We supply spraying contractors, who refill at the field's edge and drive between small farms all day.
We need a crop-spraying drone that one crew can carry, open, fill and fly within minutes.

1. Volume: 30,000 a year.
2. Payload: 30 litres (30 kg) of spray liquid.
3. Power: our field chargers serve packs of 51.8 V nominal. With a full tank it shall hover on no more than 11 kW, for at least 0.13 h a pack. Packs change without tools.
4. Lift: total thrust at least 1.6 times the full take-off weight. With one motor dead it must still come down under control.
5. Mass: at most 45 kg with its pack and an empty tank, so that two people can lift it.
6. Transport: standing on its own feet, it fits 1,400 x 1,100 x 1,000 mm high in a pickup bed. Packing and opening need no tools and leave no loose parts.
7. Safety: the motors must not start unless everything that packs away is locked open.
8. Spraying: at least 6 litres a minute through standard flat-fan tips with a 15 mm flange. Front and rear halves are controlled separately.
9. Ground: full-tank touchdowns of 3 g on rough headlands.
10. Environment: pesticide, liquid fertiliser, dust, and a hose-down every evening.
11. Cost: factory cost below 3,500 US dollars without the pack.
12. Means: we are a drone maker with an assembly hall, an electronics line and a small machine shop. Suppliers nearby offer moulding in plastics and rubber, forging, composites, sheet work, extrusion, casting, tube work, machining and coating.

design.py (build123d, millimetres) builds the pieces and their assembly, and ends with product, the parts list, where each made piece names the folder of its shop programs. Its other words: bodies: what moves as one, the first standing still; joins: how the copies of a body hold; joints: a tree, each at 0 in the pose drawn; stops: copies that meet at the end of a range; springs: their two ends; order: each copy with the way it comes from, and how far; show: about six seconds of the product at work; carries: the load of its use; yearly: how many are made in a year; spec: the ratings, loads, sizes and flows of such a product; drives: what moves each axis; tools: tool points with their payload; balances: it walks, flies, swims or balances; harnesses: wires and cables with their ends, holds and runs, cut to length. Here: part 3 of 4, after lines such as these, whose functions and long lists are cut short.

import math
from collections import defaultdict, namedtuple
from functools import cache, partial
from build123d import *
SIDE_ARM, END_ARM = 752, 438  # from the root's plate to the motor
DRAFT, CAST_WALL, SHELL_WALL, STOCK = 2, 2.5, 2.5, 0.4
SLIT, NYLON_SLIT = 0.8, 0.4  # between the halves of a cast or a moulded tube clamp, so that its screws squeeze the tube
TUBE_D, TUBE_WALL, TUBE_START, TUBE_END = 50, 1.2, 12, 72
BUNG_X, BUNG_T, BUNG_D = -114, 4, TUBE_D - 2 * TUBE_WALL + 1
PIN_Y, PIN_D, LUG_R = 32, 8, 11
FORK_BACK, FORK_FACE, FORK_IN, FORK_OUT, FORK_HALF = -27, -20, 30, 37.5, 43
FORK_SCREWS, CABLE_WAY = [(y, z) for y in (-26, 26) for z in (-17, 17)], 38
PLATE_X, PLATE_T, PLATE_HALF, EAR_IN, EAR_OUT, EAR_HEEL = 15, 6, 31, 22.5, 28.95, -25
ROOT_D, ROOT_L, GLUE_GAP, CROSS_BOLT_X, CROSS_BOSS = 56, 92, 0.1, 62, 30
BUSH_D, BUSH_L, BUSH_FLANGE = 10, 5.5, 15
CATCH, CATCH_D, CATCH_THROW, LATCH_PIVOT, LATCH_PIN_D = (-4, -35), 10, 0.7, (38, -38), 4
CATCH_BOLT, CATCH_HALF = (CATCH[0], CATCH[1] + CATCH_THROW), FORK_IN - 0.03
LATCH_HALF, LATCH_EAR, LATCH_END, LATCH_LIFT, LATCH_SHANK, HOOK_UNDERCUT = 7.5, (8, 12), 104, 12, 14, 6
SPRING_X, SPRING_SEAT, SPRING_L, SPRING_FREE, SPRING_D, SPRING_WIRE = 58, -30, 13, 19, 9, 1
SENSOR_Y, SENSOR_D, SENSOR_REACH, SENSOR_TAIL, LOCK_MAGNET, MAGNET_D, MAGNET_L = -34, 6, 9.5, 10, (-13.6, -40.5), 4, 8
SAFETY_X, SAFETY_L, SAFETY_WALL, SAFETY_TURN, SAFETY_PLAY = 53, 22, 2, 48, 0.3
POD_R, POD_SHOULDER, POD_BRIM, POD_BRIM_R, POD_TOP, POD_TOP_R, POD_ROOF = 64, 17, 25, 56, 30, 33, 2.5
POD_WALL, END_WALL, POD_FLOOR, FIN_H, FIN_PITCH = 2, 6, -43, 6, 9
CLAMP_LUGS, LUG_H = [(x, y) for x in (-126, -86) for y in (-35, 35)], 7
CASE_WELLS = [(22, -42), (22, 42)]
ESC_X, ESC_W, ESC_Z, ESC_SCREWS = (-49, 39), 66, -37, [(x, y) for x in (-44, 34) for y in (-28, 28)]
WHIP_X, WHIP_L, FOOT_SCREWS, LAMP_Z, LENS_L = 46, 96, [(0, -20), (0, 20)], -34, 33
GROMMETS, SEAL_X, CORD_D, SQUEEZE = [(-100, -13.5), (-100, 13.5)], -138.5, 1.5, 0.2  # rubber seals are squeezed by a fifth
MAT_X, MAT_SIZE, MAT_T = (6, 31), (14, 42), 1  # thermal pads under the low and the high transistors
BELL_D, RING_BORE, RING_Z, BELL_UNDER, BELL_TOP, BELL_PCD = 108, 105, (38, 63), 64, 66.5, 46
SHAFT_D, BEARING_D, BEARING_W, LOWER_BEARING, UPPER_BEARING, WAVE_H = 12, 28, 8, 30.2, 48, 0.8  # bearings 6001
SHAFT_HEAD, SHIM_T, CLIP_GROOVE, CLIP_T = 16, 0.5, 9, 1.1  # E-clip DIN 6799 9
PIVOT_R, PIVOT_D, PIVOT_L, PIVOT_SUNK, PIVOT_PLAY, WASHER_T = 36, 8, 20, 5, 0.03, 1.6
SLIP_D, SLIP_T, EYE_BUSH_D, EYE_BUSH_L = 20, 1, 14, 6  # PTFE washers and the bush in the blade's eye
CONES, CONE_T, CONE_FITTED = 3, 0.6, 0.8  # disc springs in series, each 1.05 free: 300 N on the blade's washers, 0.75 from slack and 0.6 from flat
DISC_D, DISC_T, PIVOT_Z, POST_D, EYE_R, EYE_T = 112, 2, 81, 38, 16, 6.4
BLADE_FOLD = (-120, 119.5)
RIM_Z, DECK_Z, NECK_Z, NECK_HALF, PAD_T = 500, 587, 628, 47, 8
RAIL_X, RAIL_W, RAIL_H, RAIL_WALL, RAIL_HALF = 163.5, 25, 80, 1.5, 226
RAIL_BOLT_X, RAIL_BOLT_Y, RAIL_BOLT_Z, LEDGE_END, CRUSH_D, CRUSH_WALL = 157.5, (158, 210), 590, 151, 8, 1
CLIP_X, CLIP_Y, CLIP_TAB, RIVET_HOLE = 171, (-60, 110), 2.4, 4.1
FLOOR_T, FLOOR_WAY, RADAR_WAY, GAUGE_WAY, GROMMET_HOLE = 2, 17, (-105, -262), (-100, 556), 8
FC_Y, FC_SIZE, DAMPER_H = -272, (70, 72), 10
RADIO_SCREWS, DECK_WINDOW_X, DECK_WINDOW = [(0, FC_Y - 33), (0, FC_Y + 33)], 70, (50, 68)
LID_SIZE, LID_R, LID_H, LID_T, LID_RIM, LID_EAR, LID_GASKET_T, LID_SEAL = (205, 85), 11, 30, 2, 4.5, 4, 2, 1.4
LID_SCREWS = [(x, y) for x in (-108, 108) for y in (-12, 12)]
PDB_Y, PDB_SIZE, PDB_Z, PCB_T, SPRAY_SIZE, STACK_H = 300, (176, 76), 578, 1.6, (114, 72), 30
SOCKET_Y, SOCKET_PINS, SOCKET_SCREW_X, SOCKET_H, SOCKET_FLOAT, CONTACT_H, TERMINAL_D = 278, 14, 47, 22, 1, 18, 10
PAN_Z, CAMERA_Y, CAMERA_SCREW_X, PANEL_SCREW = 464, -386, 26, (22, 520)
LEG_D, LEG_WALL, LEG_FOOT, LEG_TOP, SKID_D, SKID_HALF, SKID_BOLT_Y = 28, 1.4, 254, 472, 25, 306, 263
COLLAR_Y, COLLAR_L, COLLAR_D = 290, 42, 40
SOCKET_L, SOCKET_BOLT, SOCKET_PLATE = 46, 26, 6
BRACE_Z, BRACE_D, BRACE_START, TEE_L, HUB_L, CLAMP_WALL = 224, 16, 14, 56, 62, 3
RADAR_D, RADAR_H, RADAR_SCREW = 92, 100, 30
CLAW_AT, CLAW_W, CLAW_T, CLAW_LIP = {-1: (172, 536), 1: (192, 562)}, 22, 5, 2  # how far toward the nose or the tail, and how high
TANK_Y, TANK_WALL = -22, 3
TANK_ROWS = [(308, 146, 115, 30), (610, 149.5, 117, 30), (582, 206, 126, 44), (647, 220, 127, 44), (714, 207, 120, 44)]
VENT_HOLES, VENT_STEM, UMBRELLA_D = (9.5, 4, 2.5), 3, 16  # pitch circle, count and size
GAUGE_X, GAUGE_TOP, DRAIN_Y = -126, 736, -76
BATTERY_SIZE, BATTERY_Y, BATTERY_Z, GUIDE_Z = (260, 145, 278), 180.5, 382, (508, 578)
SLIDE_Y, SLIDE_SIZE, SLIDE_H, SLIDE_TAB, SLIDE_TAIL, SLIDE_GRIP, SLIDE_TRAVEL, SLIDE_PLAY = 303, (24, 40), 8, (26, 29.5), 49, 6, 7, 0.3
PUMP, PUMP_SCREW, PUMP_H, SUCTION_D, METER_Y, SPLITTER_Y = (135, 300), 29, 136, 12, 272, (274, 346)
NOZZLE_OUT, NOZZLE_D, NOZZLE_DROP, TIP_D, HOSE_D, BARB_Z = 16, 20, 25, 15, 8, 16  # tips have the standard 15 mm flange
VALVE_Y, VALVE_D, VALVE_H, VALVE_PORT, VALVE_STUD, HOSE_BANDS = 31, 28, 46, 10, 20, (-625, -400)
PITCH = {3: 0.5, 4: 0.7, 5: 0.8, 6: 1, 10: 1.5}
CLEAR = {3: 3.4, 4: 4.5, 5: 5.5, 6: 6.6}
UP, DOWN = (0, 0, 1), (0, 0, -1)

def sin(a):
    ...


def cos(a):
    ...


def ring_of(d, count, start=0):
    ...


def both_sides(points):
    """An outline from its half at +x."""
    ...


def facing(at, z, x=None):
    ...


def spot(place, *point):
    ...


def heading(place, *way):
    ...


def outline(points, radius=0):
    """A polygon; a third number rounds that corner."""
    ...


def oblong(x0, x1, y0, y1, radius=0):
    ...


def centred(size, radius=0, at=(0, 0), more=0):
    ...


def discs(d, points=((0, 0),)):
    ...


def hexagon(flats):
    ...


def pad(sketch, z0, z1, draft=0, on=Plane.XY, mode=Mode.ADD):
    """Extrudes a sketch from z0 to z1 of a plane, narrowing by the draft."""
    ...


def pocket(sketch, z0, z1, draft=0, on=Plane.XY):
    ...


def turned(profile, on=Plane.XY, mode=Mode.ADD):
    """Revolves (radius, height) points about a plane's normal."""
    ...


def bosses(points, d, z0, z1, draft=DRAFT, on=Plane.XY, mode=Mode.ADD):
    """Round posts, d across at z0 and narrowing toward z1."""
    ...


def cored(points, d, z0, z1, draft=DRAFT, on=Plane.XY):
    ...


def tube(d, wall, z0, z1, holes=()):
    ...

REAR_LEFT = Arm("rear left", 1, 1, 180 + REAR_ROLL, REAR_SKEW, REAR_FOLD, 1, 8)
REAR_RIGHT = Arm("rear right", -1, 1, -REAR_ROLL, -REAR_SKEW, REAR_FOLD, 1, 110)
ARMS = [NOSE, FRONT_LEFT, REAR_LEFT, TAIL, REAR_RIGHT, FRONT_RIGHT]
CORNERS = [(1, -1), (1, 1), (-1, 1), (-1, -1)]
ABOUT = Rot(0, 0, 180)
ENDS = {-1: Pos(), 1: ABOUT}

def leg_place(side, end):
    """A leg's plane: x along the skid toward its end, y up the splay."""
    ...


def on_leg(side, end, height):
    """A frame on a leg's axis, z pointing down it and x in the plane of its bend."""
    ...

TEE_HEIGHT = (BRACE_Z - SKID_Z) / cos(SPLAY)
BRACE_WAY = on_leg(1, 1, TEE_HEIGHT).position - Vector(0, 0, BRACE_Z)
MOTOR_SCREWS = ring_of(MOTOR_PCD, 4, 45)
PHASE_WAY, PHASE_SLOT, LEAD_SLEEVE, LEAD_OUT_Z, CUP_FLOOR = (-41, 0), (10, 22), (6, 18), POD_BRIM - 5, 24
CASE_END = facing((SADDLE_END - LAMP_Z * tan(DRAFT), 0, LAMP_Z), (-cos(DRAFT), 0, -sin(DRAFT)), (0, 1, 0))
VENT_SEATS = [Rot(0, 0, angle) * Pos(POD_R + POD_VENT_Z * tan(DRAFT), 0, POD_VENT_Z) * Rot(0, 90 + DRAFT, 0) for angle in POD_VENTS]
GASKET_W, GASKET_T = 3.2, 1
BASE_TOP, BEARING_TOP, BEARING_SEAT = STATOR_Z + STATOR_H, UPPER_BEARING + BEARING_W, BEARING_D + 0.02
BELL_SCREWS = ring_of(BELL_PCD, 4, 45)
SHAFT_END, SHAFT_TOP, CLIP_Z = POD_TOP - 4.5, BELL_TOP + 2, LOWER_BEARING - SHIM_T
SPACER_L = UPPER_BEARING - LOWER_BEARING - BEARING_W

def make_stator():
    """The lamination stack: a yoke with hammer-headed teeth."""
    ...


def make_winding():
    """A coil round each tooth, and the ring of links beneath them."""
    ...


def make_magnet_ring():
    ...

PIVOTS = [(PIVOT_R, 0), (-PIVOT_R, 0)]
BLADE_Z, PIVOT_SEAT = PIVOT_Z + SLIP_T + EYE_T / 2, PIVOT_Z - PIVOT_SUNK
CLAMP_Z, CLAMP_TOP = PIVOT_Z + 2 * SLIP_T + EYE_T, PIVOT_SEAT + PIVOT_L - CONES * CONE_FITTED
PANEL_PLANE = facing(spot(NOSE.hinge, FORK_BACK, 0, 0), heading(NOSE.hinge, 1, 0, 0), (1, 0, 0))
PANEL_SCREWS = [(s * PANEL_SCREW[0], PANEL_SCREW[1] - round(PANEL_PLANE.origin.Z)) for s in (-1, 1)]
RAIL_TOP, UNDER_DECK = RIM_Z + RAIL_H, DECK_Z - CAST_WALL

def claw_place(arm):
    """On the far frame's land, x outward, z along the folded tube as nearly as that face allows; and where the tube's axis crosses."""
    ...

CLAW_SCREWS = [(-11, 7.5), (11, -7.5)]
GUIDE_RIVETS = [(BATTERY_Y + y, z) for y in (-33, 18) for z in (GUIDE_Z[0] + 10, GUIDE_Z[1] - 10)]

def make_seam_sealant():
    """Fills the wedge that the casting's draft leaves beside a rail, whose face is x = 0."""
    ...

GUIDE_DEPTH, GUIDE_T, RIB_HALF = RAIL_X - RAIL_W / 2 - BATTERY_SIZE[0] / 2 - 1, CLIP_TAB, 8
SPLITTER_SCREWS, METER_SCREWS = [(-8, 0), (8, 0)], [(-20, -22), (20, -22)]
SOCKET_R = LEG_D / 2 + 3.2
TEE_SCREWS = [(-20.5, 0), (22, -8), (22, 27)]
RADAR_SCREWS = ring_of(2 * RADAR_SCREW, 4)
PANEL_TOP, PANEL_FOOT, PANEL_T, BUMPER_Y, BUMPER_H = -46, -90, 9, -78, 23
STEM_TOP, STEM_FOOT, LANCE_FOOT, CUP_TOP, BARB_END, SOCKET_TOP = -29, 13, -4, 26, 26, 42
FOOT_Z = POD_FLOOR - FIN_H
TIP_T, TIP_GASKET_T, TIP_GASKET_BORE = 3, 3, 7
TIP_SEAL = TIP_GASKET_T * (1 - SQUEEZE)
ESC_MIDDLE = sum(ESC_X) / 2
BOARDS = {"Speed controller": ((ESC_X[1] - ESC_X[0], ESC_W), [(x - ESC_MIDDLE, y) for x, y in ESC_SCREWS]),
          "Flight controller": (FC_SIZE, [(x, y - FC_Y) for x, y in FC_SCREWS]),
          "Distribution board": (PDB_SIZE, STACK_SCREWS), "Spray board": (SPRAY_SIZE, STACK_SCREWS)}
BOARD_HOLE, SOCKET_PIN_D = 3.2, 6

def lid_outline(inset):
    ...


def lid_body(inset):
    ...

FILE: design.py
def make_controller_lid():
    """Stands on the deck over the flight controller, all its sockets and both windows. Its feet set the gasket's squeeze, and
    the barometer breathes through a membrane."""
    (x, y), edge = LID_SCREWS[-1], LID_SIZE[0] / 2
    with BuildPart() as lid:
        add(lid_body(0))
        pad(lid_outline(0), LID_SEAL, LID_EAR, DRAFT)
        for s in (-1, 1):
            pad(oblong(*sorted((s * (edge - 6), s * (x + 4.5))), -y - 4.5, y + 4.5, 4), LID_SEAL, LID_EAR, DRAFT)
        bosses(LID_SCREWS, 7.5, LID_SEAL, 0)
        add(lid_body(LID_T), mode=Mode.SUBTRACT)
        cored(LID_SCREWS, CLEAR[3], 0, LID_EAR, 0)
        cored([(0, 0)], 4, LID_H - LID_T, LID_H, 0)
    return lid.part


def make_lid_gasket():
    with BuildPart() as gasket:
        pad(lid_outline(0), 0, LID_GASKET_T)
        pocket(lid_outline(LID_RIM), 0, LID_GASKET_T)
    return gasket.part


# ---------------------------------------------------------------- standard parts

CAP_HEAD, BUTTON_HEAD = {3: 5.5, 4: 7, 5: 8.5, 6: 10}, {4: 7.6, 6: 10.5}
KEY, NUTS = {3: 2.5, 4: 3, 5: 4, 6: 5}, {4: (7, 3.2, 5), 5: (8, 4.7, 6.2), 6: (10, 5.2, 7)}


def cap_screw(d, length):
    with BuildPart() as screw:
        r = CAP_HEAD[d] / 2
        turned([(0, -length), (0.4 * d, -length), (d / 2, 0.1 * d - length), (d / 2, 0), (r, 0), (r, 0.9 * d), (0.9 * r, d), (0, d)])
        pocket(hexagon(KEY[d]), d, 0.45 * d)
    return screw.part


def button_screw(d, length):
    with BuildPart() as screw:
        r, k = BUTTON_HEAD[d] / 2, 0.55 * d
        turned([(0, -length), (0.4 * d, -length), (d / 2, 0.1 * d - length), (d / 2, 0), (r, 0), (r, 0.15 * k), (0.9 * r, 0.4 * k), (0.45 * r, k), (0, k)])
        pocket(hexagon(0.625 * d), k, 0.3 * k)
    return screw.part


def tapping_screw(d, length):
    with BuildPart() as screw:
        r, k = 0.95 * d, 0.83 * d
        turned([(0, -length), (0.1 * d, -length), (d / 2, 0.8 * d - length), (d / 2, 0), (r, 0), (r, 0.58 * k), (0.68 * r, k), (0, k)])
        for a, b in ((0.5 * d, 0.4), (0.4, 0.5 * d)):
            pocket(oblong(-a, a, -b, b), k, 0.46 * k)
    return screw.part


def lock_nut(d):
    flats, high, whole = NUTS[d]
    with BuildPart() as nut:
        pad(hexagon(flats), 0, high)
        bosses([(0, 0)], 0.94 * flats, high, whole, 18)
        cored([(0, 0)], d, 0, whole, 0)
    return nut.part


def rod(d, length, lead=0):
    with BuildPart() as pin:
        pad(discs(d), 0, length)
        if lead:
            chamfer(pin.edges().filter_by(GeomType.CIRCLE), lead)
    return pin.part


def blind_rivet(grip):
    with BuildPart() as rivet:
        turned([(1.2, 1.7), (2.7, 1.4), (4.2, 0.6), (4.2, 0), (2, 0), (2, -grip), (2.5, -grip), (2.9, -grip - 1.6), (2.2, -grip - 4), (1.2, -grip - 4)])
    return rivet.part


def make_blanking_plug():
    with BuildPart() as plug:
        turned([(0, -10), (5, -10), (5, 0), (7.5, 0), (7.5, 3, 0.8), (0, 3)])
        pocket(hexagon(5), 3, -2)
    return plug.part


def shoulder_screw(length):
    """ISO 7379, 8 mm with an M6 thread; it stands on its shoulder."""
    with BuildPart() as bolt:
        turned([(0, -11), (2.4, -11), (3, -10.4), (3, -2.6), (2.3, -2), (2.3, 0), (4, 0), (4, length), (6.5, length), (6.5, length + 5.5, 0.6), (0, length + 5.5)])
        pocket(hexagon(4), length + 5.5, length + 2.2)
    return bolt.part


def make_washer():
    return tube(12, 2.8, 0, WASHER_T)


def make_disc_spring():
    """The stack as fitted, its cones turned against each other."""
    with BuildPart() as stack:
        for k in range(CONES):
            low, high, z = *((8, 4.1) if k % 2 == 0 else (4.1, 8)), k * CONE_FITTED
            land = math.copysign(0.3, high - low)
            turned([(low + land, z), (low, z), (low, z + CONE_T), (high - land, z + CONE_FITTED), (high, z + CONE_FITTED), (high, z + CONE_FITTED - CONE_T)])
    return stack.part


def make_blade_washer():
    return tube(SLIP_D, (SLIP_D - PIVOT_D - 0.4) / 2, 0, SLIP_T)


def make_blade_bush():
    return tube(EYE_BUSH_D, (EYE_BUSH_D - PIVOT_D - 0.06) / 2, -EYE_BUSH_L / 2, EYE_BUSH_L / 2)


def make_terminal_bush():
    """Soldered through the board: the terminal screw clamps copper on copper, with no laminate between."""
    r, bore = TERMINAL_D / 2, SOCKET_PIN_D / 2 + 0.2
    with BuildPart() as bush:
        turned([(bore, 0), (r, 0), (r, PCB_T), (r + 3, PCB_T), (r + 3, 2 * PCB_T), (bore, 2 * PCB_T)])
    return bush.part


def make_hose_ferrule():
    """Sits on a barb's root and is crimped over the hose."""
    root = BARB_END - 12
    with BuildPart() as ferrule:
        turned([(3.6, root - 2.5), (4, root - 2.5), (4.8, root - 0.3), (4.8, root + 10), (4.4, root + 10), (4.4, root), (3.6, root)])
    return ferrule.part


def make_shim_ring():
    return tube(17, 2.5, 0, SHIM_T)


def make_hinge_bush():
    with BuildPart() as bush:
        r, back = PIN_D / 2 + 0.03, BUSH_D / 2 + 0.02
        turned([(r, 1 - BUSH_L), (back - 0.2, 1 - BUSH_L), (back, 1.6 - BUSH_L), (back, 0), (BUSH_FLANGE / 2, 0), (BUSH_FLANGE / 2, 1), (r, 1)])
    return bush.part


def make_bearing_inner():
    return tube(17.1, 2.55, 0, BEARING_W)


def make_bearing_outer():
    return tube(BEARING_D, 5.35, 0, BEARING_W)


def make_wave_washer():
    rise = (WAVE_H - 0.2) / 2
    wave = lambda r: Edge.make_spline([(r * cos(a), r * sin(a), rise * (1 + cos(3 * a))) for a in range(0, 360, 10)], periodic=True)
    with BuildPart() as washer:
        extrude(Face.make_surface_from_curves(wave(6.1), wave(9)), amount=0.2, dir=UP)
    return washer.part


def make_shaft_clip():
    with BuildPart() as clip:
        add(tube(18.5, (18.5 - CLIP_GROOVE) / 2, 0, CLIP_T))
        pocket(oblong(0, 10, -3.8, 3.8), 0, CLIP_T)
    return clip.part


def o_ring(bore):
    with BuildPart() as ring:
        Torus((bore + CORD_D) / 2, CORD_D / 2)
    return ring.part


def make_press_nut():
    with BuildPart() as nut:
        turned([(2, -0.9), (2.7, -0.9), (2.7, 0), (3.95, 0), (3.95, 2), (2, 2)])
    return nut.part


def spacer(section, high):
    with BuildPart() as post:
        pad(section, 0, high)
        bosses([(0, 0)], 3, 0, -6, 0)
        cored([(0, 0)], 3, high, high - 6, 0)
    return post.part


def make_standoff():
    return spacer(hexagon(5.5), STACK_H)


def make_damper():
    return spacer(discs(8), DAMPER_H)


def grommet(bore):
    with BuildPart() as ring:
        turned([(bore / 2, -1.5), (5.5, -1.5), (5.5, 0), (3.95, 0), (3.95, POD_WALL), (4.8, POD_WALL), (3.6, POD_WALL + 2), (2.5, POD_WALL + 2), (2.5, -0.7), (bore / 2, -0.8)])
    return ring.part


def make_grommet():
    return grommet(2)


def make_blind_grommet():
    return grommet(0)


def clip_eye(d):
    return d / 2 + 8, 0, -(d + CLIP_TAB) / 2


def hose_clip(d):
    reach, _, z = clip_eye(d)
    with BuildPart() as clip:
        pad(outline([(-5, -5, 4), (reach, -5), (reach, 5), (-5, 5, 4)]), 0, -CLIP_TAB)
        bosses([(reach, z)], d + CLIP_TAB - 0.1, -5, 5, 0, Plane.XZ)
        cored([(reach, z)], d, -5, 5, 0, Plane.XZ)
        cored([(0, 0)], CLEAR[4], 0, -CLIP_TAB, 0)
    return clip.part


def make_arm_lamp():
    with BuildPart() as lamp:
        turned([(0, 0), (2.9, 0), (2.9, 1), (2.5, 1), (2.5, 8.6, 2.4), (0, 8.6)])
        pad(oblong(-1.5, 1.5, -0.25, 0.25), 0, -4)
    return lamp.part


# ---------------------------------------------------------------- bought units

FLANGE_RING, FLANGE_GROOVE = FLOOR_WAY + 1, CORD_D * (1 - SQUEEZE)


def ring_groove():
    """For the O-ring that seals a unit's flange round its hole in the floor."""
    r = FLANGE_RING / 2
    turned([(r - 0.2, 0), (r - 0.2, -FLANGE_GROOVE), (r + CORD_D + 0.3, -FLANGE_GROOVE), (r + CORD_D + 0.3, 0)], mode=Mode.SUBTRACT)


def make_lock_sensor():
    """Feels the inner pole of the hook's magnet, which is near only when the arm is open and the hook is home."""
    with BuildPart() as sensor:
        pad(discs(SENSOR_D), 0, SENSOR_REACH)
        pad(hexagon(7), 0, -SENSOR_TAIL)
    return sensor.part


def make_battery():
    """It stands on its ribs alone; its receptacle floats on the socket's blades."""
    (w, d, h), top, rear = BATTERY_SIZE, BATTERY_Z + BATTERY_SIZE[2], SOCKET_Y - BATTERY_Y
    with BuildPart() as battery:
        pad(oblong(-w / 2, w / 2, -d / 2, d / 2, 14), BATTERY_Z, top)
        chamfer(battery.edges().filter_by(Plane.XY), 6)
        under, tip, ledge = DECK_Z + SOCKET_H + SOCKET_FLOAT, SLIDE_Y + SLIDE_GRIP - BATTERY_Y, NECK_Z - SLIDE_PLAY
        pad(oblong(-45, 45, 0, rear + 17, 8), under, top - 8)
        pad(outline([(rear + 16, under + 3), (tip - 7, under + 3), (tip, ledge - 2), (tip, ledge), (rear + 16, ledge)]), -15, 15, on=Plane.YZ)  # lip for the catch
        pad(oblong(-w / 2 - 10, w / 2 + 10, -RIB_HALF, RIB_HALF), GUIDE_Z[0] + 4.2, top - 30)
        pad(outline(both_sides([(62, top + 20, 8), (70, top), (84, top), (72, top + 32, 14)])), -11, 11, on=Plane.XZ)  # handle
        bosses([(0, -40)], 16, top, top + 2, 0)  # power button
        pocket(centred((42, 6), 0, (0, rear), SOCKET_FLOAT), under, under + CONTACT_H)
        for z in range(BATTERY_Z + 20, RIM_Z, 16):  # cooling grooves
            for s in (-1, 1):
                pocket(oblong(*sorted((s * (w / 2 - 3), s * w)), -48, 48), z, z + 7)
    return battery.part


SOCKET_POSTS = [(-SOCKET_PINS, 0), (SOCKET_PINS, 0)]


def make_battery_socket():
    with BuildPart() as socket:
        pad(oblong(-53, 53, -12, 12, 5), 0, 4)
        pad(oblong(-36, 36, -12, 12, 4), 0, SOCKET_H)
        for s in (-1, 1):
            blade = centred((14, 6), at=(s * SOCKET_PINS, 0))
            pad(blade, SOCKET_H, SOCKET_H + CONTACT_H - 3)
            pad(blade, SOCKET_H + CONTACT_H - 3, SOCKET_H + CONTACT_H, 30)
        bosses(SOCKET_POSTS, 2 * SOCKET_PIN_D, 0, PDB_Z - DECK_Z, 0)
        cored(SOCKET_POSTS, SOCKET_PIN_D, 0, PDB_Z - DECK_Z, 0)
        cored([(-SOCKET_SCREW_X, 0), (SOCKET_SCREW_X, 0)], CLEAR[4], 0, 4, 0)
    return socket.part


PUMP_IN, PUMP_OUT, PUMP_ROTOR = (0, 35, 34 - PUMP_H), (0, -34, 34 - PUMP_H), (-108, -22)


def make_pump():
    with BuildPart() as pump:
        pad(oblong(-35, 35, -19, 19, 8), 0, -4)
        turned([(0, 0), (22, 0), (22, -70), (19, -72), (19, -84), (0, -84)])
        pad(oblong(-23, 23, -25, 25, 7), -84, -PUMP_H)
        pad(oblong(-9, 9, PUMP_OUT[1] - 8, PUMP_IN[1] + 9, 7), 2 - PUMP_H, 18 - PUMP_H)
        for (x, y, z), d in ((PUMP_IN, 16), (PUMP_OUT, 13)):
            bosses([(x, y)], d, 18 - PUMP_H, z, 0)
        pad(hexagon(14), 22, 31, on=facing((0, -10, 20 - PUMP_H), (1, 0, 0)))  # cap of the bypass valve
        ring_groove()
        cored([(-PUMP_SCREW, 0), (PUMP_SCREW, 0)], CLEAR[4], 0, -4, 0)
        cored([(0, 0)], 20.1, *PUMP_ROTOR, 0)
        cored([(0, 0)], 6.1, PUMP_ROTOR[0], -PUMP_H, 0)
    return pump.part


def make_pump_shaft():
    with BuildPart() as shaft:
        bosses([(0, 0)], 20, PUMP_ROTOR[0] + 0.05, PUMP_ROTOR[1] - 0.05, 0)
        bosses([(0, 0)], 6, PUMP_ROTOR[0] + 1, -PUMP_H, 0)
    return shaft.part


METER_PORT_X, METER_PORT_Z = 38, (-44, -12)


def make_flow_meter():
    with BuildPart() as meter:
        pad(oblong(-28, 28, -28, 15, 5), 0, -4)
        pad(oblong(-28, 28, -15, 15, 5), 0, -56)
        bosses([(0, z) for z in METER_PORT_Z], 14, -METER_PORT_X, METER_PORT_X, 0, Plane.YZ)
        cored(METER_SCREWS, CLEAR[4], 0, -4, 0)
        ring_groove()
    return meter.part


SPLITTER_PORT, SPLITTER_H = (22, 10, -8), 16


def make_hose_splitter():
    x, y, z = SPLITTER_PORT
    with BuildPart() as splitter:
        pad(oblong(-14, 14, -18, 18, 3), 0, -SPLITTER_H)
        bosses([(-y, z), (y, z)], 13, -x, x, 0, Plane.YZ)
        cored(SPLITTER_SCREWS, CLEAR[4], 0, -SPLITTER_H, 0)
    return splitter.part


BRANCH_IN, BRANCH_OUT, BRANCH_H = (0, -30, -7.5), (0, 13, -26), 15


def make_hose_branch():
    with BuildPart() as branch:
        pad(oblong(-10, 10, -21, 21, 2), 0, -BRANCH_H)
        bosses([(0, BRANCH_IN[2])], 13, 0, -BRANCH_IN[1], 0, Plane.XZ)
        bosses([(0, -BRANCH_OUT[1]), BRANCH_OUT[:2]], 13, -BRANCH_H, BRANCH_OUT[2], 0)
        cored([(0, 0)], 4, 0, -BRANCH_H, 0)
    return branch.part


VALVE_IN, VALVE_LEAD = (0, 0, VALVE_H + 12), (12.5, 0, VALVE_H)


def make_spray_valve():
    r = VALVE_D / 2
    with BuildPart() as valve:
        turned([(2, -VALVE_STUD), (VALVE_PORT / 2, -VALVE_STUD), (VALVE_PORT / 2, 0), (r - 3, 0), (r - 3, 6), (r, 7), (r, VALVE_H, 2), (6.5, VALVE_H), (6.5, VALVE_IN[2]), (2, VALVE_IN[2])])
        bosses([VALVE_LEAD[:2]], 11, 26, VALVE_H, 0)  # the sealed socket passes the stem by 2 as the valve is screwed in
    return valve.part


def make_fan_tip():
    with BuildPart() as tip:
        turned([(2, 0), (TIP_D / 2, 0), (TIP_D / 2, -TIP_T), (5.3, -TIP_T), (5.3, -10, 2), (0.4, -10), (0.4, -7), (2, -6)])
        pocket(outline([(0, -8), (1, -10.5), (-1, -10.5)]), -6, 6, on=Plane.YZ)
    return tip.part


RADAR_FOOT, RADAR_PLUG_Z = 8, -26


def make_radar():
    r, z = RADAR_D / 2, -RADAR_FOOT
    with BuildPart() as radar:
        turned([(0, z), (r, z, 3), (r, z - 28), (r - 2, z - 29), (r - 3, z - RADAR_H, 14), (0, z - RADAR_H)])
        bosses(RADAR_SCREWS, 9, z, 0, 0)
        cored(RADAR_SCREWS, 4, 0, -10, 0)
    return radar.part


CAMERA_H = 26


def make_camera():
    with BuildPart() as camera:
        pad(oblong(-34, 34, -12, 12, 4), 0, -CAMERA_H)
        for x, d in ((-21, 15), (0, 20), (21, 15)):  # lens between two floodlights
            turned([(0, 11), (d / 2, 11), (d / 2, 17), (d / 2 - 1.5, 17), (d / 2 - 2.5, 14.5), (0, 16)], facing((x, 0, -CAMERA_H / 2 - 2), (0, -1, 0)))
        cored([(-CAMERA_SCREW_X, 0), (CAMERA_SCREW_X, 0)], CLEAR[4], 0, -CAMERA_H, 0)
        ring_groove()
    return camera.part


def make_radio_module():
    with BuildPart() as module:
        pad(oblong(-24, 24, -38, 38, 4), 0, -30)
        for x in range(-18, 19, 6):
            pad(oblong(x - 0.8, x + 0.8, -32, 32), -30, -34)
        cored([(x, y - FC_Y) for x, y in RADIO_SCREWS], 3, 0, -7, 0)
    return module.part


def make_rtk_antenna():
    with BuildPart() as antenna:
        turned([(0, -11), (5, -11), (5, 0), (13.5, 0), (13, 66, 5), (0, 66)])
    return antenna.part


def make_whip_antenna():
    with BuildPart() as whip:
        turned([(0, 10), (5, 10), (5, 0), (7, 0), (7, -6), (5.5, -9), (4.5, -WHIP_L, 3), (0, -WHIP_L)])
    return whip.part


GAUGE_LEAD = (0, -13, 7)


def make_level_gauge():
    end = TANK_ROWS[0][0] + 30 - GAUGE_TOP
    with BuildPart() as gauge:
        turned([(0, 13), (13, 13, 3), (13, 0), (10, 0), (10, -3.5), (10.4, -3.5), (9, -8), (4, -9), (4, end + 40), (9, end + 38), (9, end + 6), (4, end + 4), (4, end), (0, end)])
    return gauge.part


def make_vent_valve():
    """Hangs under the filler cap's floor: it lets air in and no liquid out."""
    r = VENT_STEM / 2
    with BuildPart() as valve:
        turned([(0, -1.8), (3, -1.6), (UMBRELLA_D / 2, -0.5), (UMBRELLA_D / 2, 0), (r, 0), (r, 3), (r + 0.6, 3), (r - 0.4, 5.5), (0, 5.5)])
    return valve.part


DRAIN_L, OUTLET_PORT = 35, (7, 24, 11.5)
SADDLE_EYES = [(s * OUTLET_PORT[0], SUCTION_D / 2 + 3) for s in (1, -1)]


def make_hose_saddle():
    """Lies on the tank with its face y = 0; the two hoses snap in side by side, along z."""
    x, y = SADDLE_EYES[0]
    with BuildPart() as saddle:
        pad(oblong(-x - 8, x + 8, 0, y + 6, 2), -5, 5)
        cored(SADDLE_EYES, SUCTION_D, -5, 5, 0)
        for x, y in SADDLE_EYES:
            pocket(oblong(x - 4, x + 4, y, y + 7), -5, 5)
    return saddle.part


def make_tank_foot():
    with BuildPart() as foot:
        turned([(2.5, 2), (7, 2), (7, 0), (4.3, 0), (4.2, -12), (0, -12), (0, -10), (2.5, -10)])
    return foot.part


def make_drain_cap():
    with BuildPart() as cap:
        turned([(0, 0), (16.5, 0), (16.5, -14), (19, -14), (19, 2.5, 2), (0, 2.5)])
        bosses(ring_of(38, 8, 22), 4.5, -14, 0, 0)
    return cap.part


def make_tank_outlet():
    x, y, z = OUTLET_PORT
    with BuildPart() as outlet:
        turned([(0, DRAIN_L), (16.5, DRAIN_L), (16.5, 3.5), (20, 3), (20, 0), (12.2, 0), (12.2, -3), (0, -3)])
        pad(oblong(-x - 8, x + 8, z - 7.5, z + 7.5, 7), 0, -y, on=Plane.XZ)
        cored([(0, 0)], 20, -3, DRAIN_L, 0)
        cored([(-x, z), (x, z)], 8, 0, -y, 0, Plane.XZ)
    return outlet.part


# ---------------------------------------------------------------- the pieces

BLACK, GRAPHITE, CARBON, NYLON, WHITE = "#222326 paint", "#3a3b3e paint", "#414246 paint", "#1f2022 plastic", "#dcdedd plastic"
CAST, ALLOY, STRONG, FILLED = "aluminium A380", "aluminium 6061-T6", "aluminium 7075-T6", "PA6-GF30"
PIECES, SHAPES = {}, {}

def made(material, finish, *names, **more):
    for name in names:
        folder = name.lower().replace(" ", "_")
        PIECES[name], SHAPES[name] = {"folder": folder, "material": material, "finish": finish, **more}, globals()["make_" + folder]


def bought(name, sold_as, shape, material=None, finish=None, grams=None, **more):
    PIECES[name], SHAPES[name] = {"bought": sold_as, **({"material": material, "finish": finish, "grams": grams} if material else {}), **more}, shape


def thread(male, d, z0, z1, at=(0, 0), pitch=None):
    return {"male": male, "d": d, "pitch": pitch or PITCH[d], "from": [*at, z0], "to": [*at, z1]}


made(CAST, BLACK, "Front frame", "Rear frame", "Hinge fork", "Latch", "Motor mount", "Controller case", "Motor base", "Motor bell", "Leg socket A", "Leg socket B", "Battery catch")
made(CAST, GRAPHITE, "Arm root", "Rear left root", "Rear right root", "Rotor disc", "Blade clamp")
made(STRONG, CARBON, "Short tube", "Front left tube", "Front right tube", "Rear left tube", "Rear right tube")
made(ALLOY, BLACK, "Left rail", "Right rail", "Brace", "Spray stem", "Lance stem", "Spray bar")
made(ALLOY, GRAPHITE, "Leg", "Skid")
made(ALLOY, "aluminium", "Bearing spacer")
made(STRONG, "aluminium", "Crush sleeve")
made("aluminium 5052-H32", BLACK, "Front floor", "Rear floor")
made("stainless steel 303", "stainless steel", "Motor shaft", "Catch sleeve")
made("stainless steel 304", "stainless steel", "Latch spring", "Catch spring")
made(FILLED, "#3b3c40 plastic", "Blade CCW", "Blade CW")
made(FILLED, NYLON, "Brace tee A", "Brace tee B", "Brace hub", "Battery guide", "Stem clamp", "Spray tee", "Lance foot", "Nozzle body", "Lance manifold", "Manifold plug", "Catch housing")
made("acetal (POM)", "#e2592c plastic", "Nozzle cap")
made("PP", "#4b4541 plastic", "Filler cap")
made("HDPE", "#f1eeea plastic", "Tank")
made("TPU", NYLON, "Lower claw", "Upper claw", "Hose band", "Safety ring")
made("rubber EPDM", "black rubber", "Tube bung", "Front tube bung", "Fork bung", "Front fork bung", "Rail bung", "Left rail bung", "Lead seal", "Tank strip")
made("rubber EPDM", "#6b4a34 plastic", "Skid collar")
made("ASA", WHITE, "Nose shell", "End panel")
made("ASA", "#a9adb0 plastic", "Tail cover")
made("ASA", "#3f4240 plastic", "Belly pan", "Vent grille", "Controller lid")
made("PC", "clear", "Lamp lens")
made("silicone", "#7f9fc4 plastic", "Thermal pad")  # self-adhesive and filled with ceramic for 5 W/m K
made("silicone", "black rubber", "Case gasket")
made("rubber FKM", "black rubber", "Tip gasket")
made("foam", "black rubber", "Cap gasket", "Lid gasket")  # closed-cell EPDM
made("FR4", "green", *BOARDS)

bought("Stator", "frameless outrunner motor 100 x 18, 77 KV, 51.8 V 3600 W", make_stator, "electrical steel", "steel", 270)
bought("Winding", PIECES["Stator"]["bought"], make_winding, "copper", "copper", 120)
bought("Magnet ring", "outrunner rotor ring 108 x 25 with 42 magnets", make_magnet_ring, "steel", BLACK, 140)
bought("Bearing inner", "BEARING 6001", make_bearing_inner)
bought("Bearing outer", "BEARING 6001", make_bearing_outer)
bought("Wave washer", "wave spring washer 12 x 18 x 0.2, for 12 mm shaft, 25 N", make_wave_washer, "stainless spring steel", "stainless steel", 0.2, flexible=True)
bought("Shim ring", "shim ring 12 x 17 x 0.5", make_shim_ring, "stainless steel", "stainless steel", 0.4)
bought("Shaft clip", "DIN6799 9", make_shaft_clip)
for piece, shoulder, weight in (("Blade bolt", PIVOT_L, 13.5), ("Hinge pin", 2 * FORK_OUT, 37)):
    bought(piece, f"shoulder screw 8 x {shoulder:g}, M6, ISO 7379, 12.9", partial(shoulder_screw, shoulder), "steel 12.9, zinc flake", "zinc steel", weight, threads=[thread(True, 6, -2.6, -11)])
bought("Washer", "ISO7089 M6", make_washer)
bought("Disc spring", "disc spring DIN 2093 B, 16 x 8.2 x 0.6, 410 N, stack of three in series", make_disc_spring, "stainless spring steel", "stainless steel", 2.1, flexible=True)
bought("Blade washer", "ptfe washer M8, 8.4 x 20 x 1", make_blade_washer, "ptfe", "white plastic", 0.6)
bought("Blade bush", "plain bush ISO 4379, 8 x 14 x 6", make_blade_bush, "bronze", "brass", 5.4)
bought("Hinge bush", "flanged composite bush 8 x 10 x 5.5, flange 15", make_hinge_bush, "tinned steel lined with bronze and PTFE", "zinc steel", 1.9)
bought("Latch pin", f"ISO2338 {LATCH_PIN_D}x{2 * LATCH_EAR[1]}", partial(rod, LATCH_PIN_D, 2 * LATCH_EAR[1], 0.3), "stainless steel A2", "stainless steel", 2.4)
bought("Lock magnet", f"MAGNET {MAGNET_D}x{MAGNET_L}", partial(rod, MAGNET_D, MAGNET_L))
bought("Lock sensor", "potted linear Hall sensor 3.3 V, M6 barrel, with lead", make_lock_sensor, "PBT", NYLON, 3, threads=[thread(True, SENSOR_D, 0, SENSOR_REACH)])
bought("Vent screw", "breather screw M4 x 6 with ePTFE membrane and an O-ring under the head", partial(button_screw, 4, 6), "stainless steel A2", "stainless steel", 1, threads=[thread(True, 4, 0, -6)])
bought("Vent patch", "self-adhesive vent 12, membrane on a polyester carrier", partial(rod, 12, 0.3), "polyester", "white plastic", 0.1)
bought("Terminal bush", "solder-in terminal bush for M6, 10 x 3.2, flange 16, 250 A", make_terminal_bush, "tinned copper", "copper", 3)
bought("Hose ferrule", "crimp ferrule for 8 mm hose", make_hose_ferrule, "stainless steel", "stainless steel", 1.2)
bought("Seam sealant", "bead of polyurethane sealant", make_seam_sealant, "polyurethane rubber", "black rubber", 0.7)
bought("Blanking plug", "screw plug M10 x 10 with a collar and its O-ring", make_blanking_plug, "PA6", NYLON, 1.4, threads=[thread(True, 10, 0, -10)])
bought("Sealing screw", "socket cap screw M4 x 12 with an O-ring under the head", partial(cap_screw, 4, 12), "stainless steel A2", "stainless steel", 2.2, threads=[thread(True, 4, 0, -12)])
bought("Tube seal", f"ORING {TUBE_D}x{CORD_D}", partial(o_ring, TUBE_D))
bought("Flange seal", f"ORING {FLANGE_RING}x{CORD_D}", partial(o_ring, FLANGE_RING))
bought("Press nut", "CLINCH M4", make_press_nut)
bought("Standoff", "hexagon standoff M3 x 30, male and female", make_standoff, "brass", "brass", 6, threads=[thread(True, 3, 0, -6), thread(False, 3, STACK_H, STACK_H - 6)])
bought("Damper", "rubber buffer mount 8 x 10 M3, stud and tapped hole", make_damper, "silicone on steel plates", "#3f7fd0 plastic", 1.5,
       threads=[thread(True, 3, 0, -6), thread(False, 3, DAMPER_H, DAMPER_H - 6)])
bought("Grommet", "rubber membrane grommet 8 x 2, for leads of 2 to 4 mm", make_grommet, "rubber", "black rubber", 0.4)
bought("Blind grommet", "blind rubber grommet 8 x 2", make_blind_grommet, "rubber", "black rubber", 0.5)
bought("Hose clip", "P-clip for 8 mm hose, band 10 x 1.2", lambda: hose_clip(HOSE_D), "PA6", NYLON, 0.6)
bought("Suction clip", "P-clip for 12 mm hose, band 10 x 1.2", lambda: hose_clip(SUCTION_D), "PA6", NYLON, 0.8)
bought("Arm lamp", "LED 5", make_arm_lamp)
bought("Battery", "flight battery pack 51.8 V 29 Ah with protection board, thermistor, fuse and power switch", make_battery, "lithium polymer cells in a PC case", "#55585c plastic", 10100)
bought("Battery socket", "gasketed blade connector with two M6 terminal posts, 60 V 250 A", make_battery_socket, "copper in a PBT housing", NYLON, 120,
       threads=[thread(False, SOCKET_PIN_D, PDB_Z - DECK_Z, 0, p) for p in SOCKET_POSTS])
bought("Pump", "brushless motor 52 V 60 W with driver and plunger pump head, 4 l/min, with a 5 bar bypass to its inlet and a pressure sensor", make_pump, "aluminium and PP", BLACK, 480)
bought("Pump shaft", PIECES["Pump"]["bought"], make_pump_shaft, "stainless steel", "stainless steel", 80)
bought("Flow meter", "two-channel electromagnetic flow meter 12 V, 20 l/min", make_flow_meter, "PP", NYLON, 170)
bought("Hose splitter", "push-in manifold, four ports of 8 mm", make_hose_splitter, "PBT", NYLON, 26)
bought("Hose branch", "push-in branch elbow, three ports of 8 mm", make_hose_branch, "PBT", NYLON, 17)
bought("Spray valve", "solenoid valve 2/2, 12 V 3 W, shut at rest, M10 with its O-ring to 8 mm push-in, IP67 socket", make_spray_valve, "PP and stainless steel", NYLON, 62,
       threads=[thread(True, VALVE_PORT, 0, -VALVE_STUD)])
bought("Fan tip", "flat fan spray tip 110-01", make_fan_tip, "stainless steel in acetal", "#f08a2c plastic", 2)
bought("Radar", "omnidirectional 24 GHz radar 12 V 12 W", make_radar, "PC and aluminium", "#34363a plastic", 420, threads=[thread(False, 4, 0, -10, p) for p in RADAR_SCREWS])
bought("Camera", "camera with two LED floodlights 12 V 8 W", make_camera, "aluminium", BLACK, 75)
bought("Radio module", "sealed radio link and dual RTK receiver module 12 V 6 W", make_radio_module, "aluminium", "aluminium", 160,
       threads=[thread(False, 3, 0, -7, (x, y - FC_Y)) for x, y in RADIO_SCREWS])
bought("RTK antenna", "helical GNSS antenna 27 x 66, M10 stud with SMA socket", make_rtk_antenna, "ABS", NYLON, 25, threads=[thread(True, 10, 0, -11)])
bought("Whip antenna", "whip antenna 2.4 GHz, sealed M10 stud with coax lead", make_whip_antenna, "ABS", NYLON, 14, threads=[thread(True, 10, 0, 10)])
bought("Level gauge", "float level gauge 3.3 V, 390 long, with sealing bung", make_level_gauge, "PP", "#4b4541 plastic", 70)
bought("Vent valve", "umbrella valve 16, for a 3 mm hole", make_vent_valve, "rubber FKM", "black rubber", 0.5)
bought("Hose saddle", "weld-on twin clip for 12 mm hose", make_hose_saddle, "HDPE", "#f1eeea plastic", 2)
bought("Tank foot", "spin-weld blind boss with brass thread M5", make_tank_foot, "HDPE", NYLON, 2, threads=[thread(False, 5, 2, -10)])
bought("Drain cap", "screw cap M33 x 2 with seal", make_drain_cap, "PP", NYLON, 8, threads=[thread(False, 33, -14, 0, pitch=2)])
bought("Tank outlet", "weld-on sump outlet with strainer, two 12 mm push-in ports and a drain neck M33 x 2", make_tank_outlet, "HDPE", NYLON, 24,
       threads=[thread(True, 33, DRAIN_L, DRAIN_L - 15, pitch=2)])
for layers, size, span in ((1, 8, "3 to 5"), (2, 10, "5 to 6.5")):
    bought(f"Blind rivet 4x{size}", f"blind rivet 4 x {size}, dome, aluminium, grip {span}", partial(blind_rivet, RAIL_WALL + layers * CLIP_TAB), "aluminium", "aluminium", 0.5, set=True)


def screw(kind, d, length):
    """Where a machine screw has no lock nut it has a patch of thread locker, which isn't drawn"""
    name = f"{kind} screw {'' if kind == 'Tapping' else 'M'}{d}x{length}"
    standard, shape = {"Cap": ("ISO4762 M", cap_screw), "Button": ("ISO7380 M", button_screw), "Tapping": ("TAPPING ", tapping_screw)}[kind]
    bought(name, f"{standard}{d}x{length}", lambda: shape(d, length))
    PIECES[name].update(material="stainless steel A2", finish="stainless steel")
    return name


def nut(d):
    bought(f"Lock nut M{d}", f"ISO10511 M{d}", lambda: lock_nut(d))
    PIECES[f"Lock nut M{d}"].update(material="stainless steel A2", finish="stainless steel")
    return f"Lock nut M{d}"


# ---------------------------------------------------------------- where each copy stands, in the order of assembly

PLACES, AT, BODIES, JOINS, ORDER = defaultdict(list), {}, defaultdict(list, frame=[]), [], []
JOINTS, STOPS, DRIVES, SPRINGS = [], [], [], []
FLIP = Rot(180, 0, 0)


def copy_of(piece, place, body):
    PLACES[piece].append(place)
    name = f"{piece}-{len(PLACES[piece])}"
    AT[name] = place
    BODIES[body].append(name)
    return name


def fit(steps, piece, place, way=UP, travel=30, body="frame", join=None, to=None):
    """Puts one copy; it comes from a way in its own coordinates."""
    name = copy_of(piece, place, body)
    steps.append({"put": [name], "from": heading(place, *way), "travel": travel} if steps else {"put": [name]})
    if join:
        JOINS.append([name, to, join])
    return name


def quarter_turn(steps, place):
    steps[-1]["turn"] = {"at": place.position, "axis": heading(place, *UP), "angle": 90}


def fit_all(steps, piece, places, way=UP, travel=30, body="frame"):
    names = [copy_of(piece, place, body) for place in places]
    steps.append({"put": names, "from": heading(places[0], *way), "travel": travel})
    return names


def fit_group(steps, name, group, way, travel):
    steps += [{"group": name, "steps": group}, {"put": ["@" + name], "from": way, "travel": travel}]


def drive_in(steps, kind, d, length, frame, points, z, below=False, body="frame"):
    return fit_all(steps, screw(kind, d, length), [frame * Pos(x, y, z) * (FLIP if below else Pos()) for x, y in points], UP, length + 2, body)


def head_up(place):
    return place * FLIP if heading(place, *UP).Z < -0.01 else place


def bolt_through(steps, d, length, middle, half, body="frame"):
    fit(steps, screw("Button" if d == 4 else "Cap", d, length), head_up(middle) * Pos(0, 0, half), UP, length + 2, body)
    fit(steps, nut(d), head_up(middle) * Pos(0, 0, -half) * FLIP, UP, length - 2 * half + 2, body)


def hinge(name, on, moves, place, **more):
    JOINTS.append({"name": name, "type": "hinge", "on": on, "moves": moves, "at": place.position, "axis": heading(place, *UP), **more})


def stop(joint, at, *between):
    STOPS.append({"joint": joint, "at": at, "between": list(between)})


FLOOR_Z = RIM_Z - FLOOR_T
UNITS = {}


def build_landing_side(side):
    steps = []
    plane = leg_place(side, 1)
    fit(steps, "Skid", plane * facing((0, 0, 0), (1, 0, 0), UP).location)
    for end in (-1, 1):
        plane, top = leg_place(side, end), on_leg(side, end, LEG_TOP)
        collar = fit(steps, "Skid collar", plane * Pos(COLLAR_Y, 0, 0) * Rot(0, 90, 0), UP, 50)
        fit(steps, "Leg", plane, (1, 0, 0), 70, join="glue", to=collar)
        bolt_through(steps, 4, 35, plane * Pos(SKID_BOLT_Y, 0, 0), LEG_D / 2)
        fit(steps, "Leg socket " + "AB"[side == end], top, DOWN, SOCKET_L + 5)
        bolt_through(steps, 4, 40, top * Pos(0, 0, SOCKET_BOLT) * Rot(90, 0, 0), SOCKET_R + 0.05)
    return steps


def build_brace():
    steps, middle = [], Pos(0, 0, BRACE_Z)
    hub = fit(steps, "Brace hub", middle * FLIP)
    ways = [Vector(side * BRACE_WAY.X, end * BRACE_WAY.Y, 0).normalized() for side, end in CORNERS]
    braces = [fit(steps, "Brace", facing(middle.position, way, UP).location, (1, 0, 0), join="clamp", to=hub) for way in ways]
    fit(steps, "Brace hub", middle)
    fit(steps, "Radar", middle * Pos(0, 0, -CLAMP_WALL - 1.5), DOWN)
    drive_in(steps, "Button", 4, 16, middle, RADAR_SCREWS, CLAMP_WALL + 1.5)
    fit_group(ORDER, "brace", steps, DOWN, 300)
    for (side, end), way, brace in zip(CORNERS, ways, braces):
        node = on_leg(side, end, TEE_HEIGHT)
        up = heading(node, *DOWN)
        inward = (up * way.dot(up) - way).normalized()
        tee = facing(node.position, inward.cross(up), inward).location
        leg = next(name for name, place in AT.items() if name.startswith("Leg-") and place == leg_place(side, end))
        UNITS["leg", side, end], UNITS["brace", side, end] = leg, brace
        for piece, place in (("Brace tee A", tee), ("Brace tee B", tee * FLIP)):
            half = fit(ORDER, piece, place, join="clamp", to=leg)
            JOINS.append([half, brace, "clamp"])
        drive_in(ORDER, "Tapping", 3.5, 13, tee, TEE_SCREWS[1:], CLAMP_WALL + 1.5)
        drive_in(ORDER, "Tapping", 3.5, 13, tee, TEE_SCREWS[:1], -CLAMP_WALL - 1.5, below=True)


def build_airframe():
    for side, piece in ((1, "Left rail"), (-1, "Right rail")):
        middle = Pos(side * RAIL_X, 0, RIM_Z + RAIL_H / 2)
        beam = fit(ORDER, piece, middle)
        for end in (-1, 1):
            place = middle * facing((0, end * (RAIL_HALF - BUNG_T), 0), (0, -side, 0), (side, 0, 0)).offset(-BUNG_T / 2).location
            UNITS["bung", side, end] = fit(ORDER, "Left rail bung" if side > 0 else "Rail bung", place, (0, 0, -side * end), 10, join="press", to=beam)
        for y in CLIP_Y:  # on the left, the clips of two hoses share a rivet
            seat = Pos(side * CLIP_X, y, RIM_Z)
            clip = fit(ORDER, "Suction clip", seat * ENDS[side], DOWN)
            if side > 0:
                seat *= Pos(0, 0, -CLIP_TAB)
                clip = fit(ORDER, "Hose clip", seat, DOWN)
            rivet = fit(ORDER, "Blind rivet 4x10" if side > 0 else "Blind rivet 4x8", seat * Pos(0, 0, -CLIP_TAB) * FLIP, join="stake", to=beam)
            JOINS.append([rivet, clip, "stake"])
        wall = facing((side * (RAIL_X - RAIL_W / 2), BATTERY_Y, GUIDE_Z[0]), (-side, 0, 0), (0, -side, 0)).location
        fit(ORDER, "Battery guide", wall)
        fit_all(ORDER, "Blind rivet 4x8", [wall * Pos(side * (BATTERY_Y - y), z - GUIDE_Z[0], GUIDE_T) for y, z in GUIDE_RIVETS])
        fit(ORDER, "Tank strip", Pos(side * (RAIL_X + 1), TANK_Y, RAIL_TOP), join="glue", to=beam)
    for end, piece in ((-1, "Front frame"), (1, "Rear frame")):
        frame = fit(ORDER, piece, ENDS[end], UP, 100)
        seams = [ENDS[end] * Pos(s * RAIL_X, 3 - RAIL_HALF, RIM_Z) * turn * Pos(RAIL_W / 2, 0, 0) for s in (-1, 1) for turn in (Pos(), ABOUT)]
        ORDER.append({"put": [copy_of("Seam sealant", place, "frame") for place in seams], "in_place": "poured"})
        JOINS.extend([bead, frame, "glue"] for bead in ORDER[-1]["put"])
    for side in (1, -1):
        bolts = [(side * RAIL_BOLT_X, e * y) for e in (-1, 1) for y in RAIL_BOLT_Y]
        fit_all(ORDER, "Crush sleeve", [Pos(x, y, RIM_Z) for x, y in bolts], DOWN, RAIL_H)
        fit_group(ORDER, f"{'left' if side > 0 else 'right'} skid", build_landing_side(side), DOWN, 40)
        drive_in(ORDER, "Cap", 5, 100, Pos(), bolts, RAIL_BOLT_Z)
    build_brace()
    for arm in ARMS:
        steps = []
        arm.fork = fit(steps, "Hinge fork", arm.hinge)
        arm.sensor = fit(steps, "Lock sensor", arm.hinge * Plane.YZ.location * Pos(SENSOR_Y, 0, FORK_BACK), DOWN, 12)
        fit_group(ORDER, arm.name + " fork", steps, heading(arm.hinge, 1, 0, 0), 30)
        drive_in(ORDER, "Cap", 6, 14, arm.hinge * Plane.YZ.location, FORK_SCREWS, FORK_FACE)
        if arm.side:
            place = claw_place(arm)[0].location
            arm.rest = fit(ORDER, "Lower claw" if arm.end > 0 else "Upper claw", place, (1, 0, 0))
            drive_in(ORDER, "Button", 4, 10, place * Plane.YZ.location, CLAW_SCREWS, CLAW_T)
        else:
            place = ENDS[arm.end] * PANEL_PLANE.location
            arm.rest = fit(ORDER, "End panel", place)
            drive_in(ORDER, "Button", 4, 16, place, PANEL_SCREWS, PANEL_T)


def build_motor(arm):
    steps, bell_steps, at, fixed, turning = [], [], arm.motor, arm.name + " arm", arm.name + " rotor"
    base = fit(steps, "Motor base", at, body=fixed)
    inner = []
    for z in (UPPER_BEARING, LOWER_BEARING):
        rings = [copy_of("Bearing outer", at * Pos(0, 0, z), fixed), copy_of("Bearing inner", at * Pos(0, 0, z), turning)]
        steps.append({"put": rings, "from": heading(at, *DOWN), "travel": 35})
        JOINS.append([rings[0], base, "glue"])
        inner.append(rings[1])
        if z == UPPER_BEARING:
            fit(steps, "Bearing spacer", at * Pos(0, 0, z - SPACER_L), DOWN, body=fixed)
    fit(steps, "Wave washer", at * Pos(0, 0, BEARING_TOP), body=turning)  # preloads the pair through the upper inner ring
    stator, arm.winding = copy_of("Stator", at, fixed), copy_of("Winding", at, fixed)
    steps.append({"put": [stator, arm.winding], "from": heading(at, *UP), "travel": 35})
    JOINS.append([stator, base, "glue"])
    arm.bell = fit(bell_steps, "Motor bell", arm.rotor, body=turning)
    shaft = fit(bell_steps, "Motor shaft", arm.rotor, UP, 50, turning, "press", arm.bell)
    ring = fit(bell_steps, "Magnet ring", arm.rotor, DOWN, 40, turning, "glue", arm.bell)
    fit_group(steps, arm.name + " bell", bell_steps, heading(at, *UP), 50)
    JOINS.extend([name, shaft, "press"] for name in inner)  # a push fit, which lets the preload move the ring
    fit(steps, "Shim ring", at * Pos(0, 0, CLIP_Z), DOWN, 10, turning)
    fit(steps, "Shaft clip", at * Pos(0, 0, CLIP_Z - CLIP_T), (-1, 0, 0), 20, turning, "snap", shaft)
    arm.mount = fit(steps, "Motor mount", at, DOWN, body=fixed)
    drive_in(steps, "Cap", 4, 10, at, MOTOR_SCREWS, POD_TOP - POD_ROOF, True, fixed)
    fit(steps, "Lead seal", at * Pos(*PHASE_WAY, POD_BRIM - POD_ROOF), DOWN, 10, fixed, "press", arm.mount)
    hinge(turning, fixed, turning, at * Pos(0, 0, UPPER_BEARING))
    DRIVES.append({"joint": turning, "by": [stator, ring], "rated": 6, "peak": 10.4, "speed": 19800})
    return steps


def build_case(arm):
    steps, at, body = [], arm.motor, arm.name + " arm"
    arm.case = fit(steps, "Controller case", at, body=body)
    arm.lamp = fit(steps, "Arm lamp", at * CASE_END.offset(-END_WALL - 1).location, DOWN, 12, body, "glue", arm.case)
    fit(steps, "Lamp lens", at * CASE_END.location, UP, 15, body, "glue", arm.case)
    for x, y in GROMMETS:
        used = not arm.side or y * arm.side * arm.end < 0
        fit(steps, "Grommet" if used else "Blind grommet", at * Pos(x, y, POD_FLOOR), DOWN, 10, body, "snap", arm.case)
    outer = at * Pos(WHIP_X, 0, FOOT_Z)
    if arm.side and arm.end < 0:
        arm.whip = fit(steps, "Whip antenna", outer, DOWN, 12, body)
    else:
        fit(steps, "Blanking plug", outer * FLIP, UP, 12, body)
    for seat in VENT_SEATS:
        fit(steps, "Vent screw", at * seat, UP, 8, body)
    for x in MAT_X:
        fit(steps, "Thermal pad", at * Pos(x, 0, ESC_Z - MAT_T * (1 - SQUEEZE / 2)), UP, 50, body, "glue", arm.case)
    arm.board = fit(steps, "Speed controller", at * Pos(ESC_MIDDLE, 0, ESC_Z), UP, 50, body)
    drive_in(steps, "Cap", 3, 6, at, ESC_SCREWS, ESC_Z + PCB_T, body=body)
    return steps


def build_arm(arm):
    steps, at, body, catch, safety, fold = [], arm.motor, arm.name + " arm", arm.name + " latch", arm.name + " safety", arm.name + " fold"
    front = arm.side and arm.end < 0
    root = fit(steps, f"{arm.name.capitalize()} root" if arm.skew else "Arm root", arm.root, body=body)
    for turn in (Pos(), FLIP):
        fit(steps, "Hinge bush", arm.hinge * Pos(0, PIN_Y, 0) * turn * Pos(0, 0, EAR_OUT), UP, 10, body, "press", root)
    ring_at = arm.root * facing((SAFETY_X, 0, 0), (1, 0, 0), UP).location * Rot(0, 0, SAFETY_TURN / 2)
    ring = fit(steps, "Safety ring", ring_at, UP, 45, safety)
    along = at * facing((-arm.length, 0, 0), (1, 0, 0), UP).location
    arm.tube = fit(steps, f"{arm.name.capitalize()} tube" if arm.side else "Short tube", along, UP, ROOT_L, body, "glue", root)
    bolt_through(steps, 5, 70, arm.root * Pos(CROSS_BOLT_X, 0, 0), CROSS_BOSS, body)
    along_arm = lambda x, toward: at * facing((x, 0, 0), (1, 0, 0), toward).location
    bands = [along_arm(x, DOWN) for x in HOSE_BANDS] if arm.side else [along_arm(HOSE_BANDS[0] + SIDE_ARM - END_ARM, (0, -1, 0))]
    arm.bands = [fit(steps, "Hose band", place, UP, arm.length, body, "press", arm.tube) for place in bands]  # stretched on
    arm.bung = fit(steps, "Front tube bung" if front else "Tube bung", along_arm(BUNG_X - BUNG_T / 2, (0, 1, 0)), UP, 50, body, "press", arm.tube)
    fit(steps, "Tube seal", along_arm(SEAL_X, UP), UP, 70, body)
    fit_group(steps, arm.name + " controller", build_case(arm), heading(at, *DOWN), 50)
    fit(steps, "Case gasket", at * Pos(0, 0, (SLIT - GASKET_T) / 2), body=body)
    fit_group(steps, arm.name + " motor", build_motor(arm), heading(at, *UP), 50)
    JOINS.extend([[arm.mount, arm.tube, "clamp"], [arm.case, arm.tube, "clamp"]])
    drive_in(steps, "Cap", 4, 16, at, CLAMP_LUGS, LUG_H, body=body)
    fit_all(steps, "Sealing screw", [at * Pos(x, y, -4) * FLIP for x, y in CASE_WELLS], UP, 14, body)
    arm.fork_bung = fit(ORDER, "Front fork bung" if front else "Fork bung", arm.hinge * Plane.YZ.offset(FORK_BACK).location, UP, 45, join="snap", to=arm.fork)
    sleeve = fit(ORDER, "Catch sleeve", arm.hinge * Pos(*CATCH, 0), (0, -1, 0))
    bolt_through(ORDER, 6, 85, arm.hinge * Pos(*CATCH_BOLT, 0), FORK_OUT)
    fit_group(ORDER, body, steps, heading(arm.hinge, 1, 0, 0), 50)
    shoulder = head_up(arm.hinge * Pos(0, PIN_Y, 0)) * Pos(0, 0, -FORK_OUT)
    fit(ORDER, "Hinge pin", shoulder, UP, 90)
    fit(ORDER, "Washer", shoulder * FLIP, UP, 13)
    fit(ORDER, nut(6), shoulder * FLIP * Pos(0, 0, WASHER_T), UP, 12)
    spring = fit(ORDER, "Latch spring", arm.hinge * Pos(SPRING_X, SPRING_SEAT, 0) * Rot(90, 0, 0), UP, 20, body)
    steps = []
    latch = fit(steps, "Latch", arm.hinge, body=catch)
    fit(steps, "Lock magnet", arm.hinge * Pos(*LOCK_MAGNET, LATCH_HALF - MAGNET_L), UP, 15, catch, "glue", latch)
    fit_group(ORDER, catch, steps, heading(arm.hinge, -sin(HOOK_UNDERCUT), -cos(HOOK_UNDERCUT), 0), 30)
    fit(ORDER, "Latch pin", arm.hinge * Pos(*LATCH_PIVOT, -LATCH_EAR[1]), DOWN, 30, body, "press", root)
    hinge(safety, body, safety, ring_at * FLIP, range=[0, SAFETY_TURN], holds_by=[ring, root])
    for angle in (0, SAFETY_TURN):
        stop(safety, angle, ring, root)
    hinge(catch, body, catch, arm.hinge * Pos(*LATCH_PIVOT, 0), range=[0, LATCH_LIFT], after={safety: SAFETY_TURN})
    stop(catch, 0, latch, sleeve)
    stop(catch, LATCH_LIFT, latch, root)
    SPRINGS.append({"copy": spring, "from": [body, spot(arm.hinge, SPRING_X, SPRING_SEAT, 0)], "to": [catch, spot(arm.hinge, SPRING_X, SPRING_SEAT - SPRING_L, 0)]})
    hinge(fold, "frame", body, arm.hinge * Pos(0, PIN_Y, 0), range=[0, arm.fold], holds_by=[latch, sleeve], after=before_folding(arm))
    stop(fold, 0, root, arm.fork)
    stop(fold, arm.fold, arm.tube if arm.side else root, arm.rest)  # a claw is a catch as well as a stop


def parked(arm):
    """Both blades laid to one side: back along a side arm and a little outward, or up a hanging nose or tail arm."""
    toward = 180 - 22 * arm.side * arm.end
    return {arm.name + " rotor": toward - 90 - arm.blade_angle, arm.name + " blade 1": 90, arm.name + " blade 2": -90}


def before_folding(arm):
    """The safety ring is turned, the latch is pressed and the blades are parked; a front arm waits for the rear arm of its side."""
    first = {**parked(arm), arm.name + " safety": SAFETY_TURN, arm.name + " latch": LATCH_LIFT}
    if arm.side and arm.end < 0:
        rear = REAR_LEFT if arm.side > 0 else REAR_RIGHT
        first.update({**parked(rear), rear.name + " safety": SAFETY_TURN, rear.name + " latch": LATCH_LIFT, rear.name + " fold": rear.fold})
    return first


def build_rotor(arm):
    at, body = arm.rotor, arm.name + " rotor"
    disc = fit(ORDER, "Rotor disc", at, body=body)
    drive_in(ORDER, "Button", 4, 10, at, BELL_SCREWS, BELL_TOP + DISC_T, body=body)
    fit_all(ORDER, "Blade washer", [at * Pos(x, y, PIVOT_Z) for x, y in PIVOTS], body=body)
    pivots = [at * Rot(0, 0, 180 * k) * Pos(PIVOT_R, 0, BLADE_Z) for k in (0, 1)]
    blades = []
    for k, place in enumerate(pivots, 1):
        steps, name = [], f"{arm.name} blade {k}"
        blades.append(fit(steps, "Blade CCW" if arm.hand > 0 else "Blade CW", place, body=name))
        fit(steps, "Blade bush", place, UP, 10, name, "press", blades[-1])
        fit_group(ORDER, name, steps, heading(at, *UP), 30)
    washers = fit_all(ORDER, "Blade washer", [at * Pos(x, y, CLAMP_Z - SLIP_T) for x, y in PIVOTS], body=body)
    fit(ORDER, "Blade clamp", at, body=body)
    fit_all(ORDER, "Disc spring", [at * Pos(x, y, CLAMP_TOP) for x, y in PIVOTS], body=body)
    fit_all(ORDER, "Blade bolt", [at * Pos(x, y, PIVOT_SEAT) for x, y in PIVOTS], body=body)
    for k, (place, blade, washer) in enumerate(zip(pivots, blades, washers), 1):
        name, ends = f"{arm.name} blade {k}", sorted(arm.hand * a for a in BLADE_FOLD)
        hinge(name, body, name, place, range=ends, holds_by=[washer, blade])
        for angle in ends:
            stop(name, angle, blade, disc)


def fit_nozzle(outlet, neck, body):
    steps, at = [], outlet * Pos(0, 0, -NOZZLE_DROP - TIP_SEAL)
    cap = fit(steps, "Nozzle cap", at * Pos(0, 0, -TIP_T) * FLIP, body=body, join="snap", to=neck)  # a bayonet with detents
    fit(steps, "Fan tip", at, UP, 25, body)
    fit(steps, "Tip gasket", at * Pos(0, 0, (TIP_SEAL - TIP_GASKET_T) / 2), UP, 20, body)
    fit_group(ORDER, cap.lower(), steps, heading(at, *DOWN), 30)
    quarter_turn(ORDER, AT[cap])
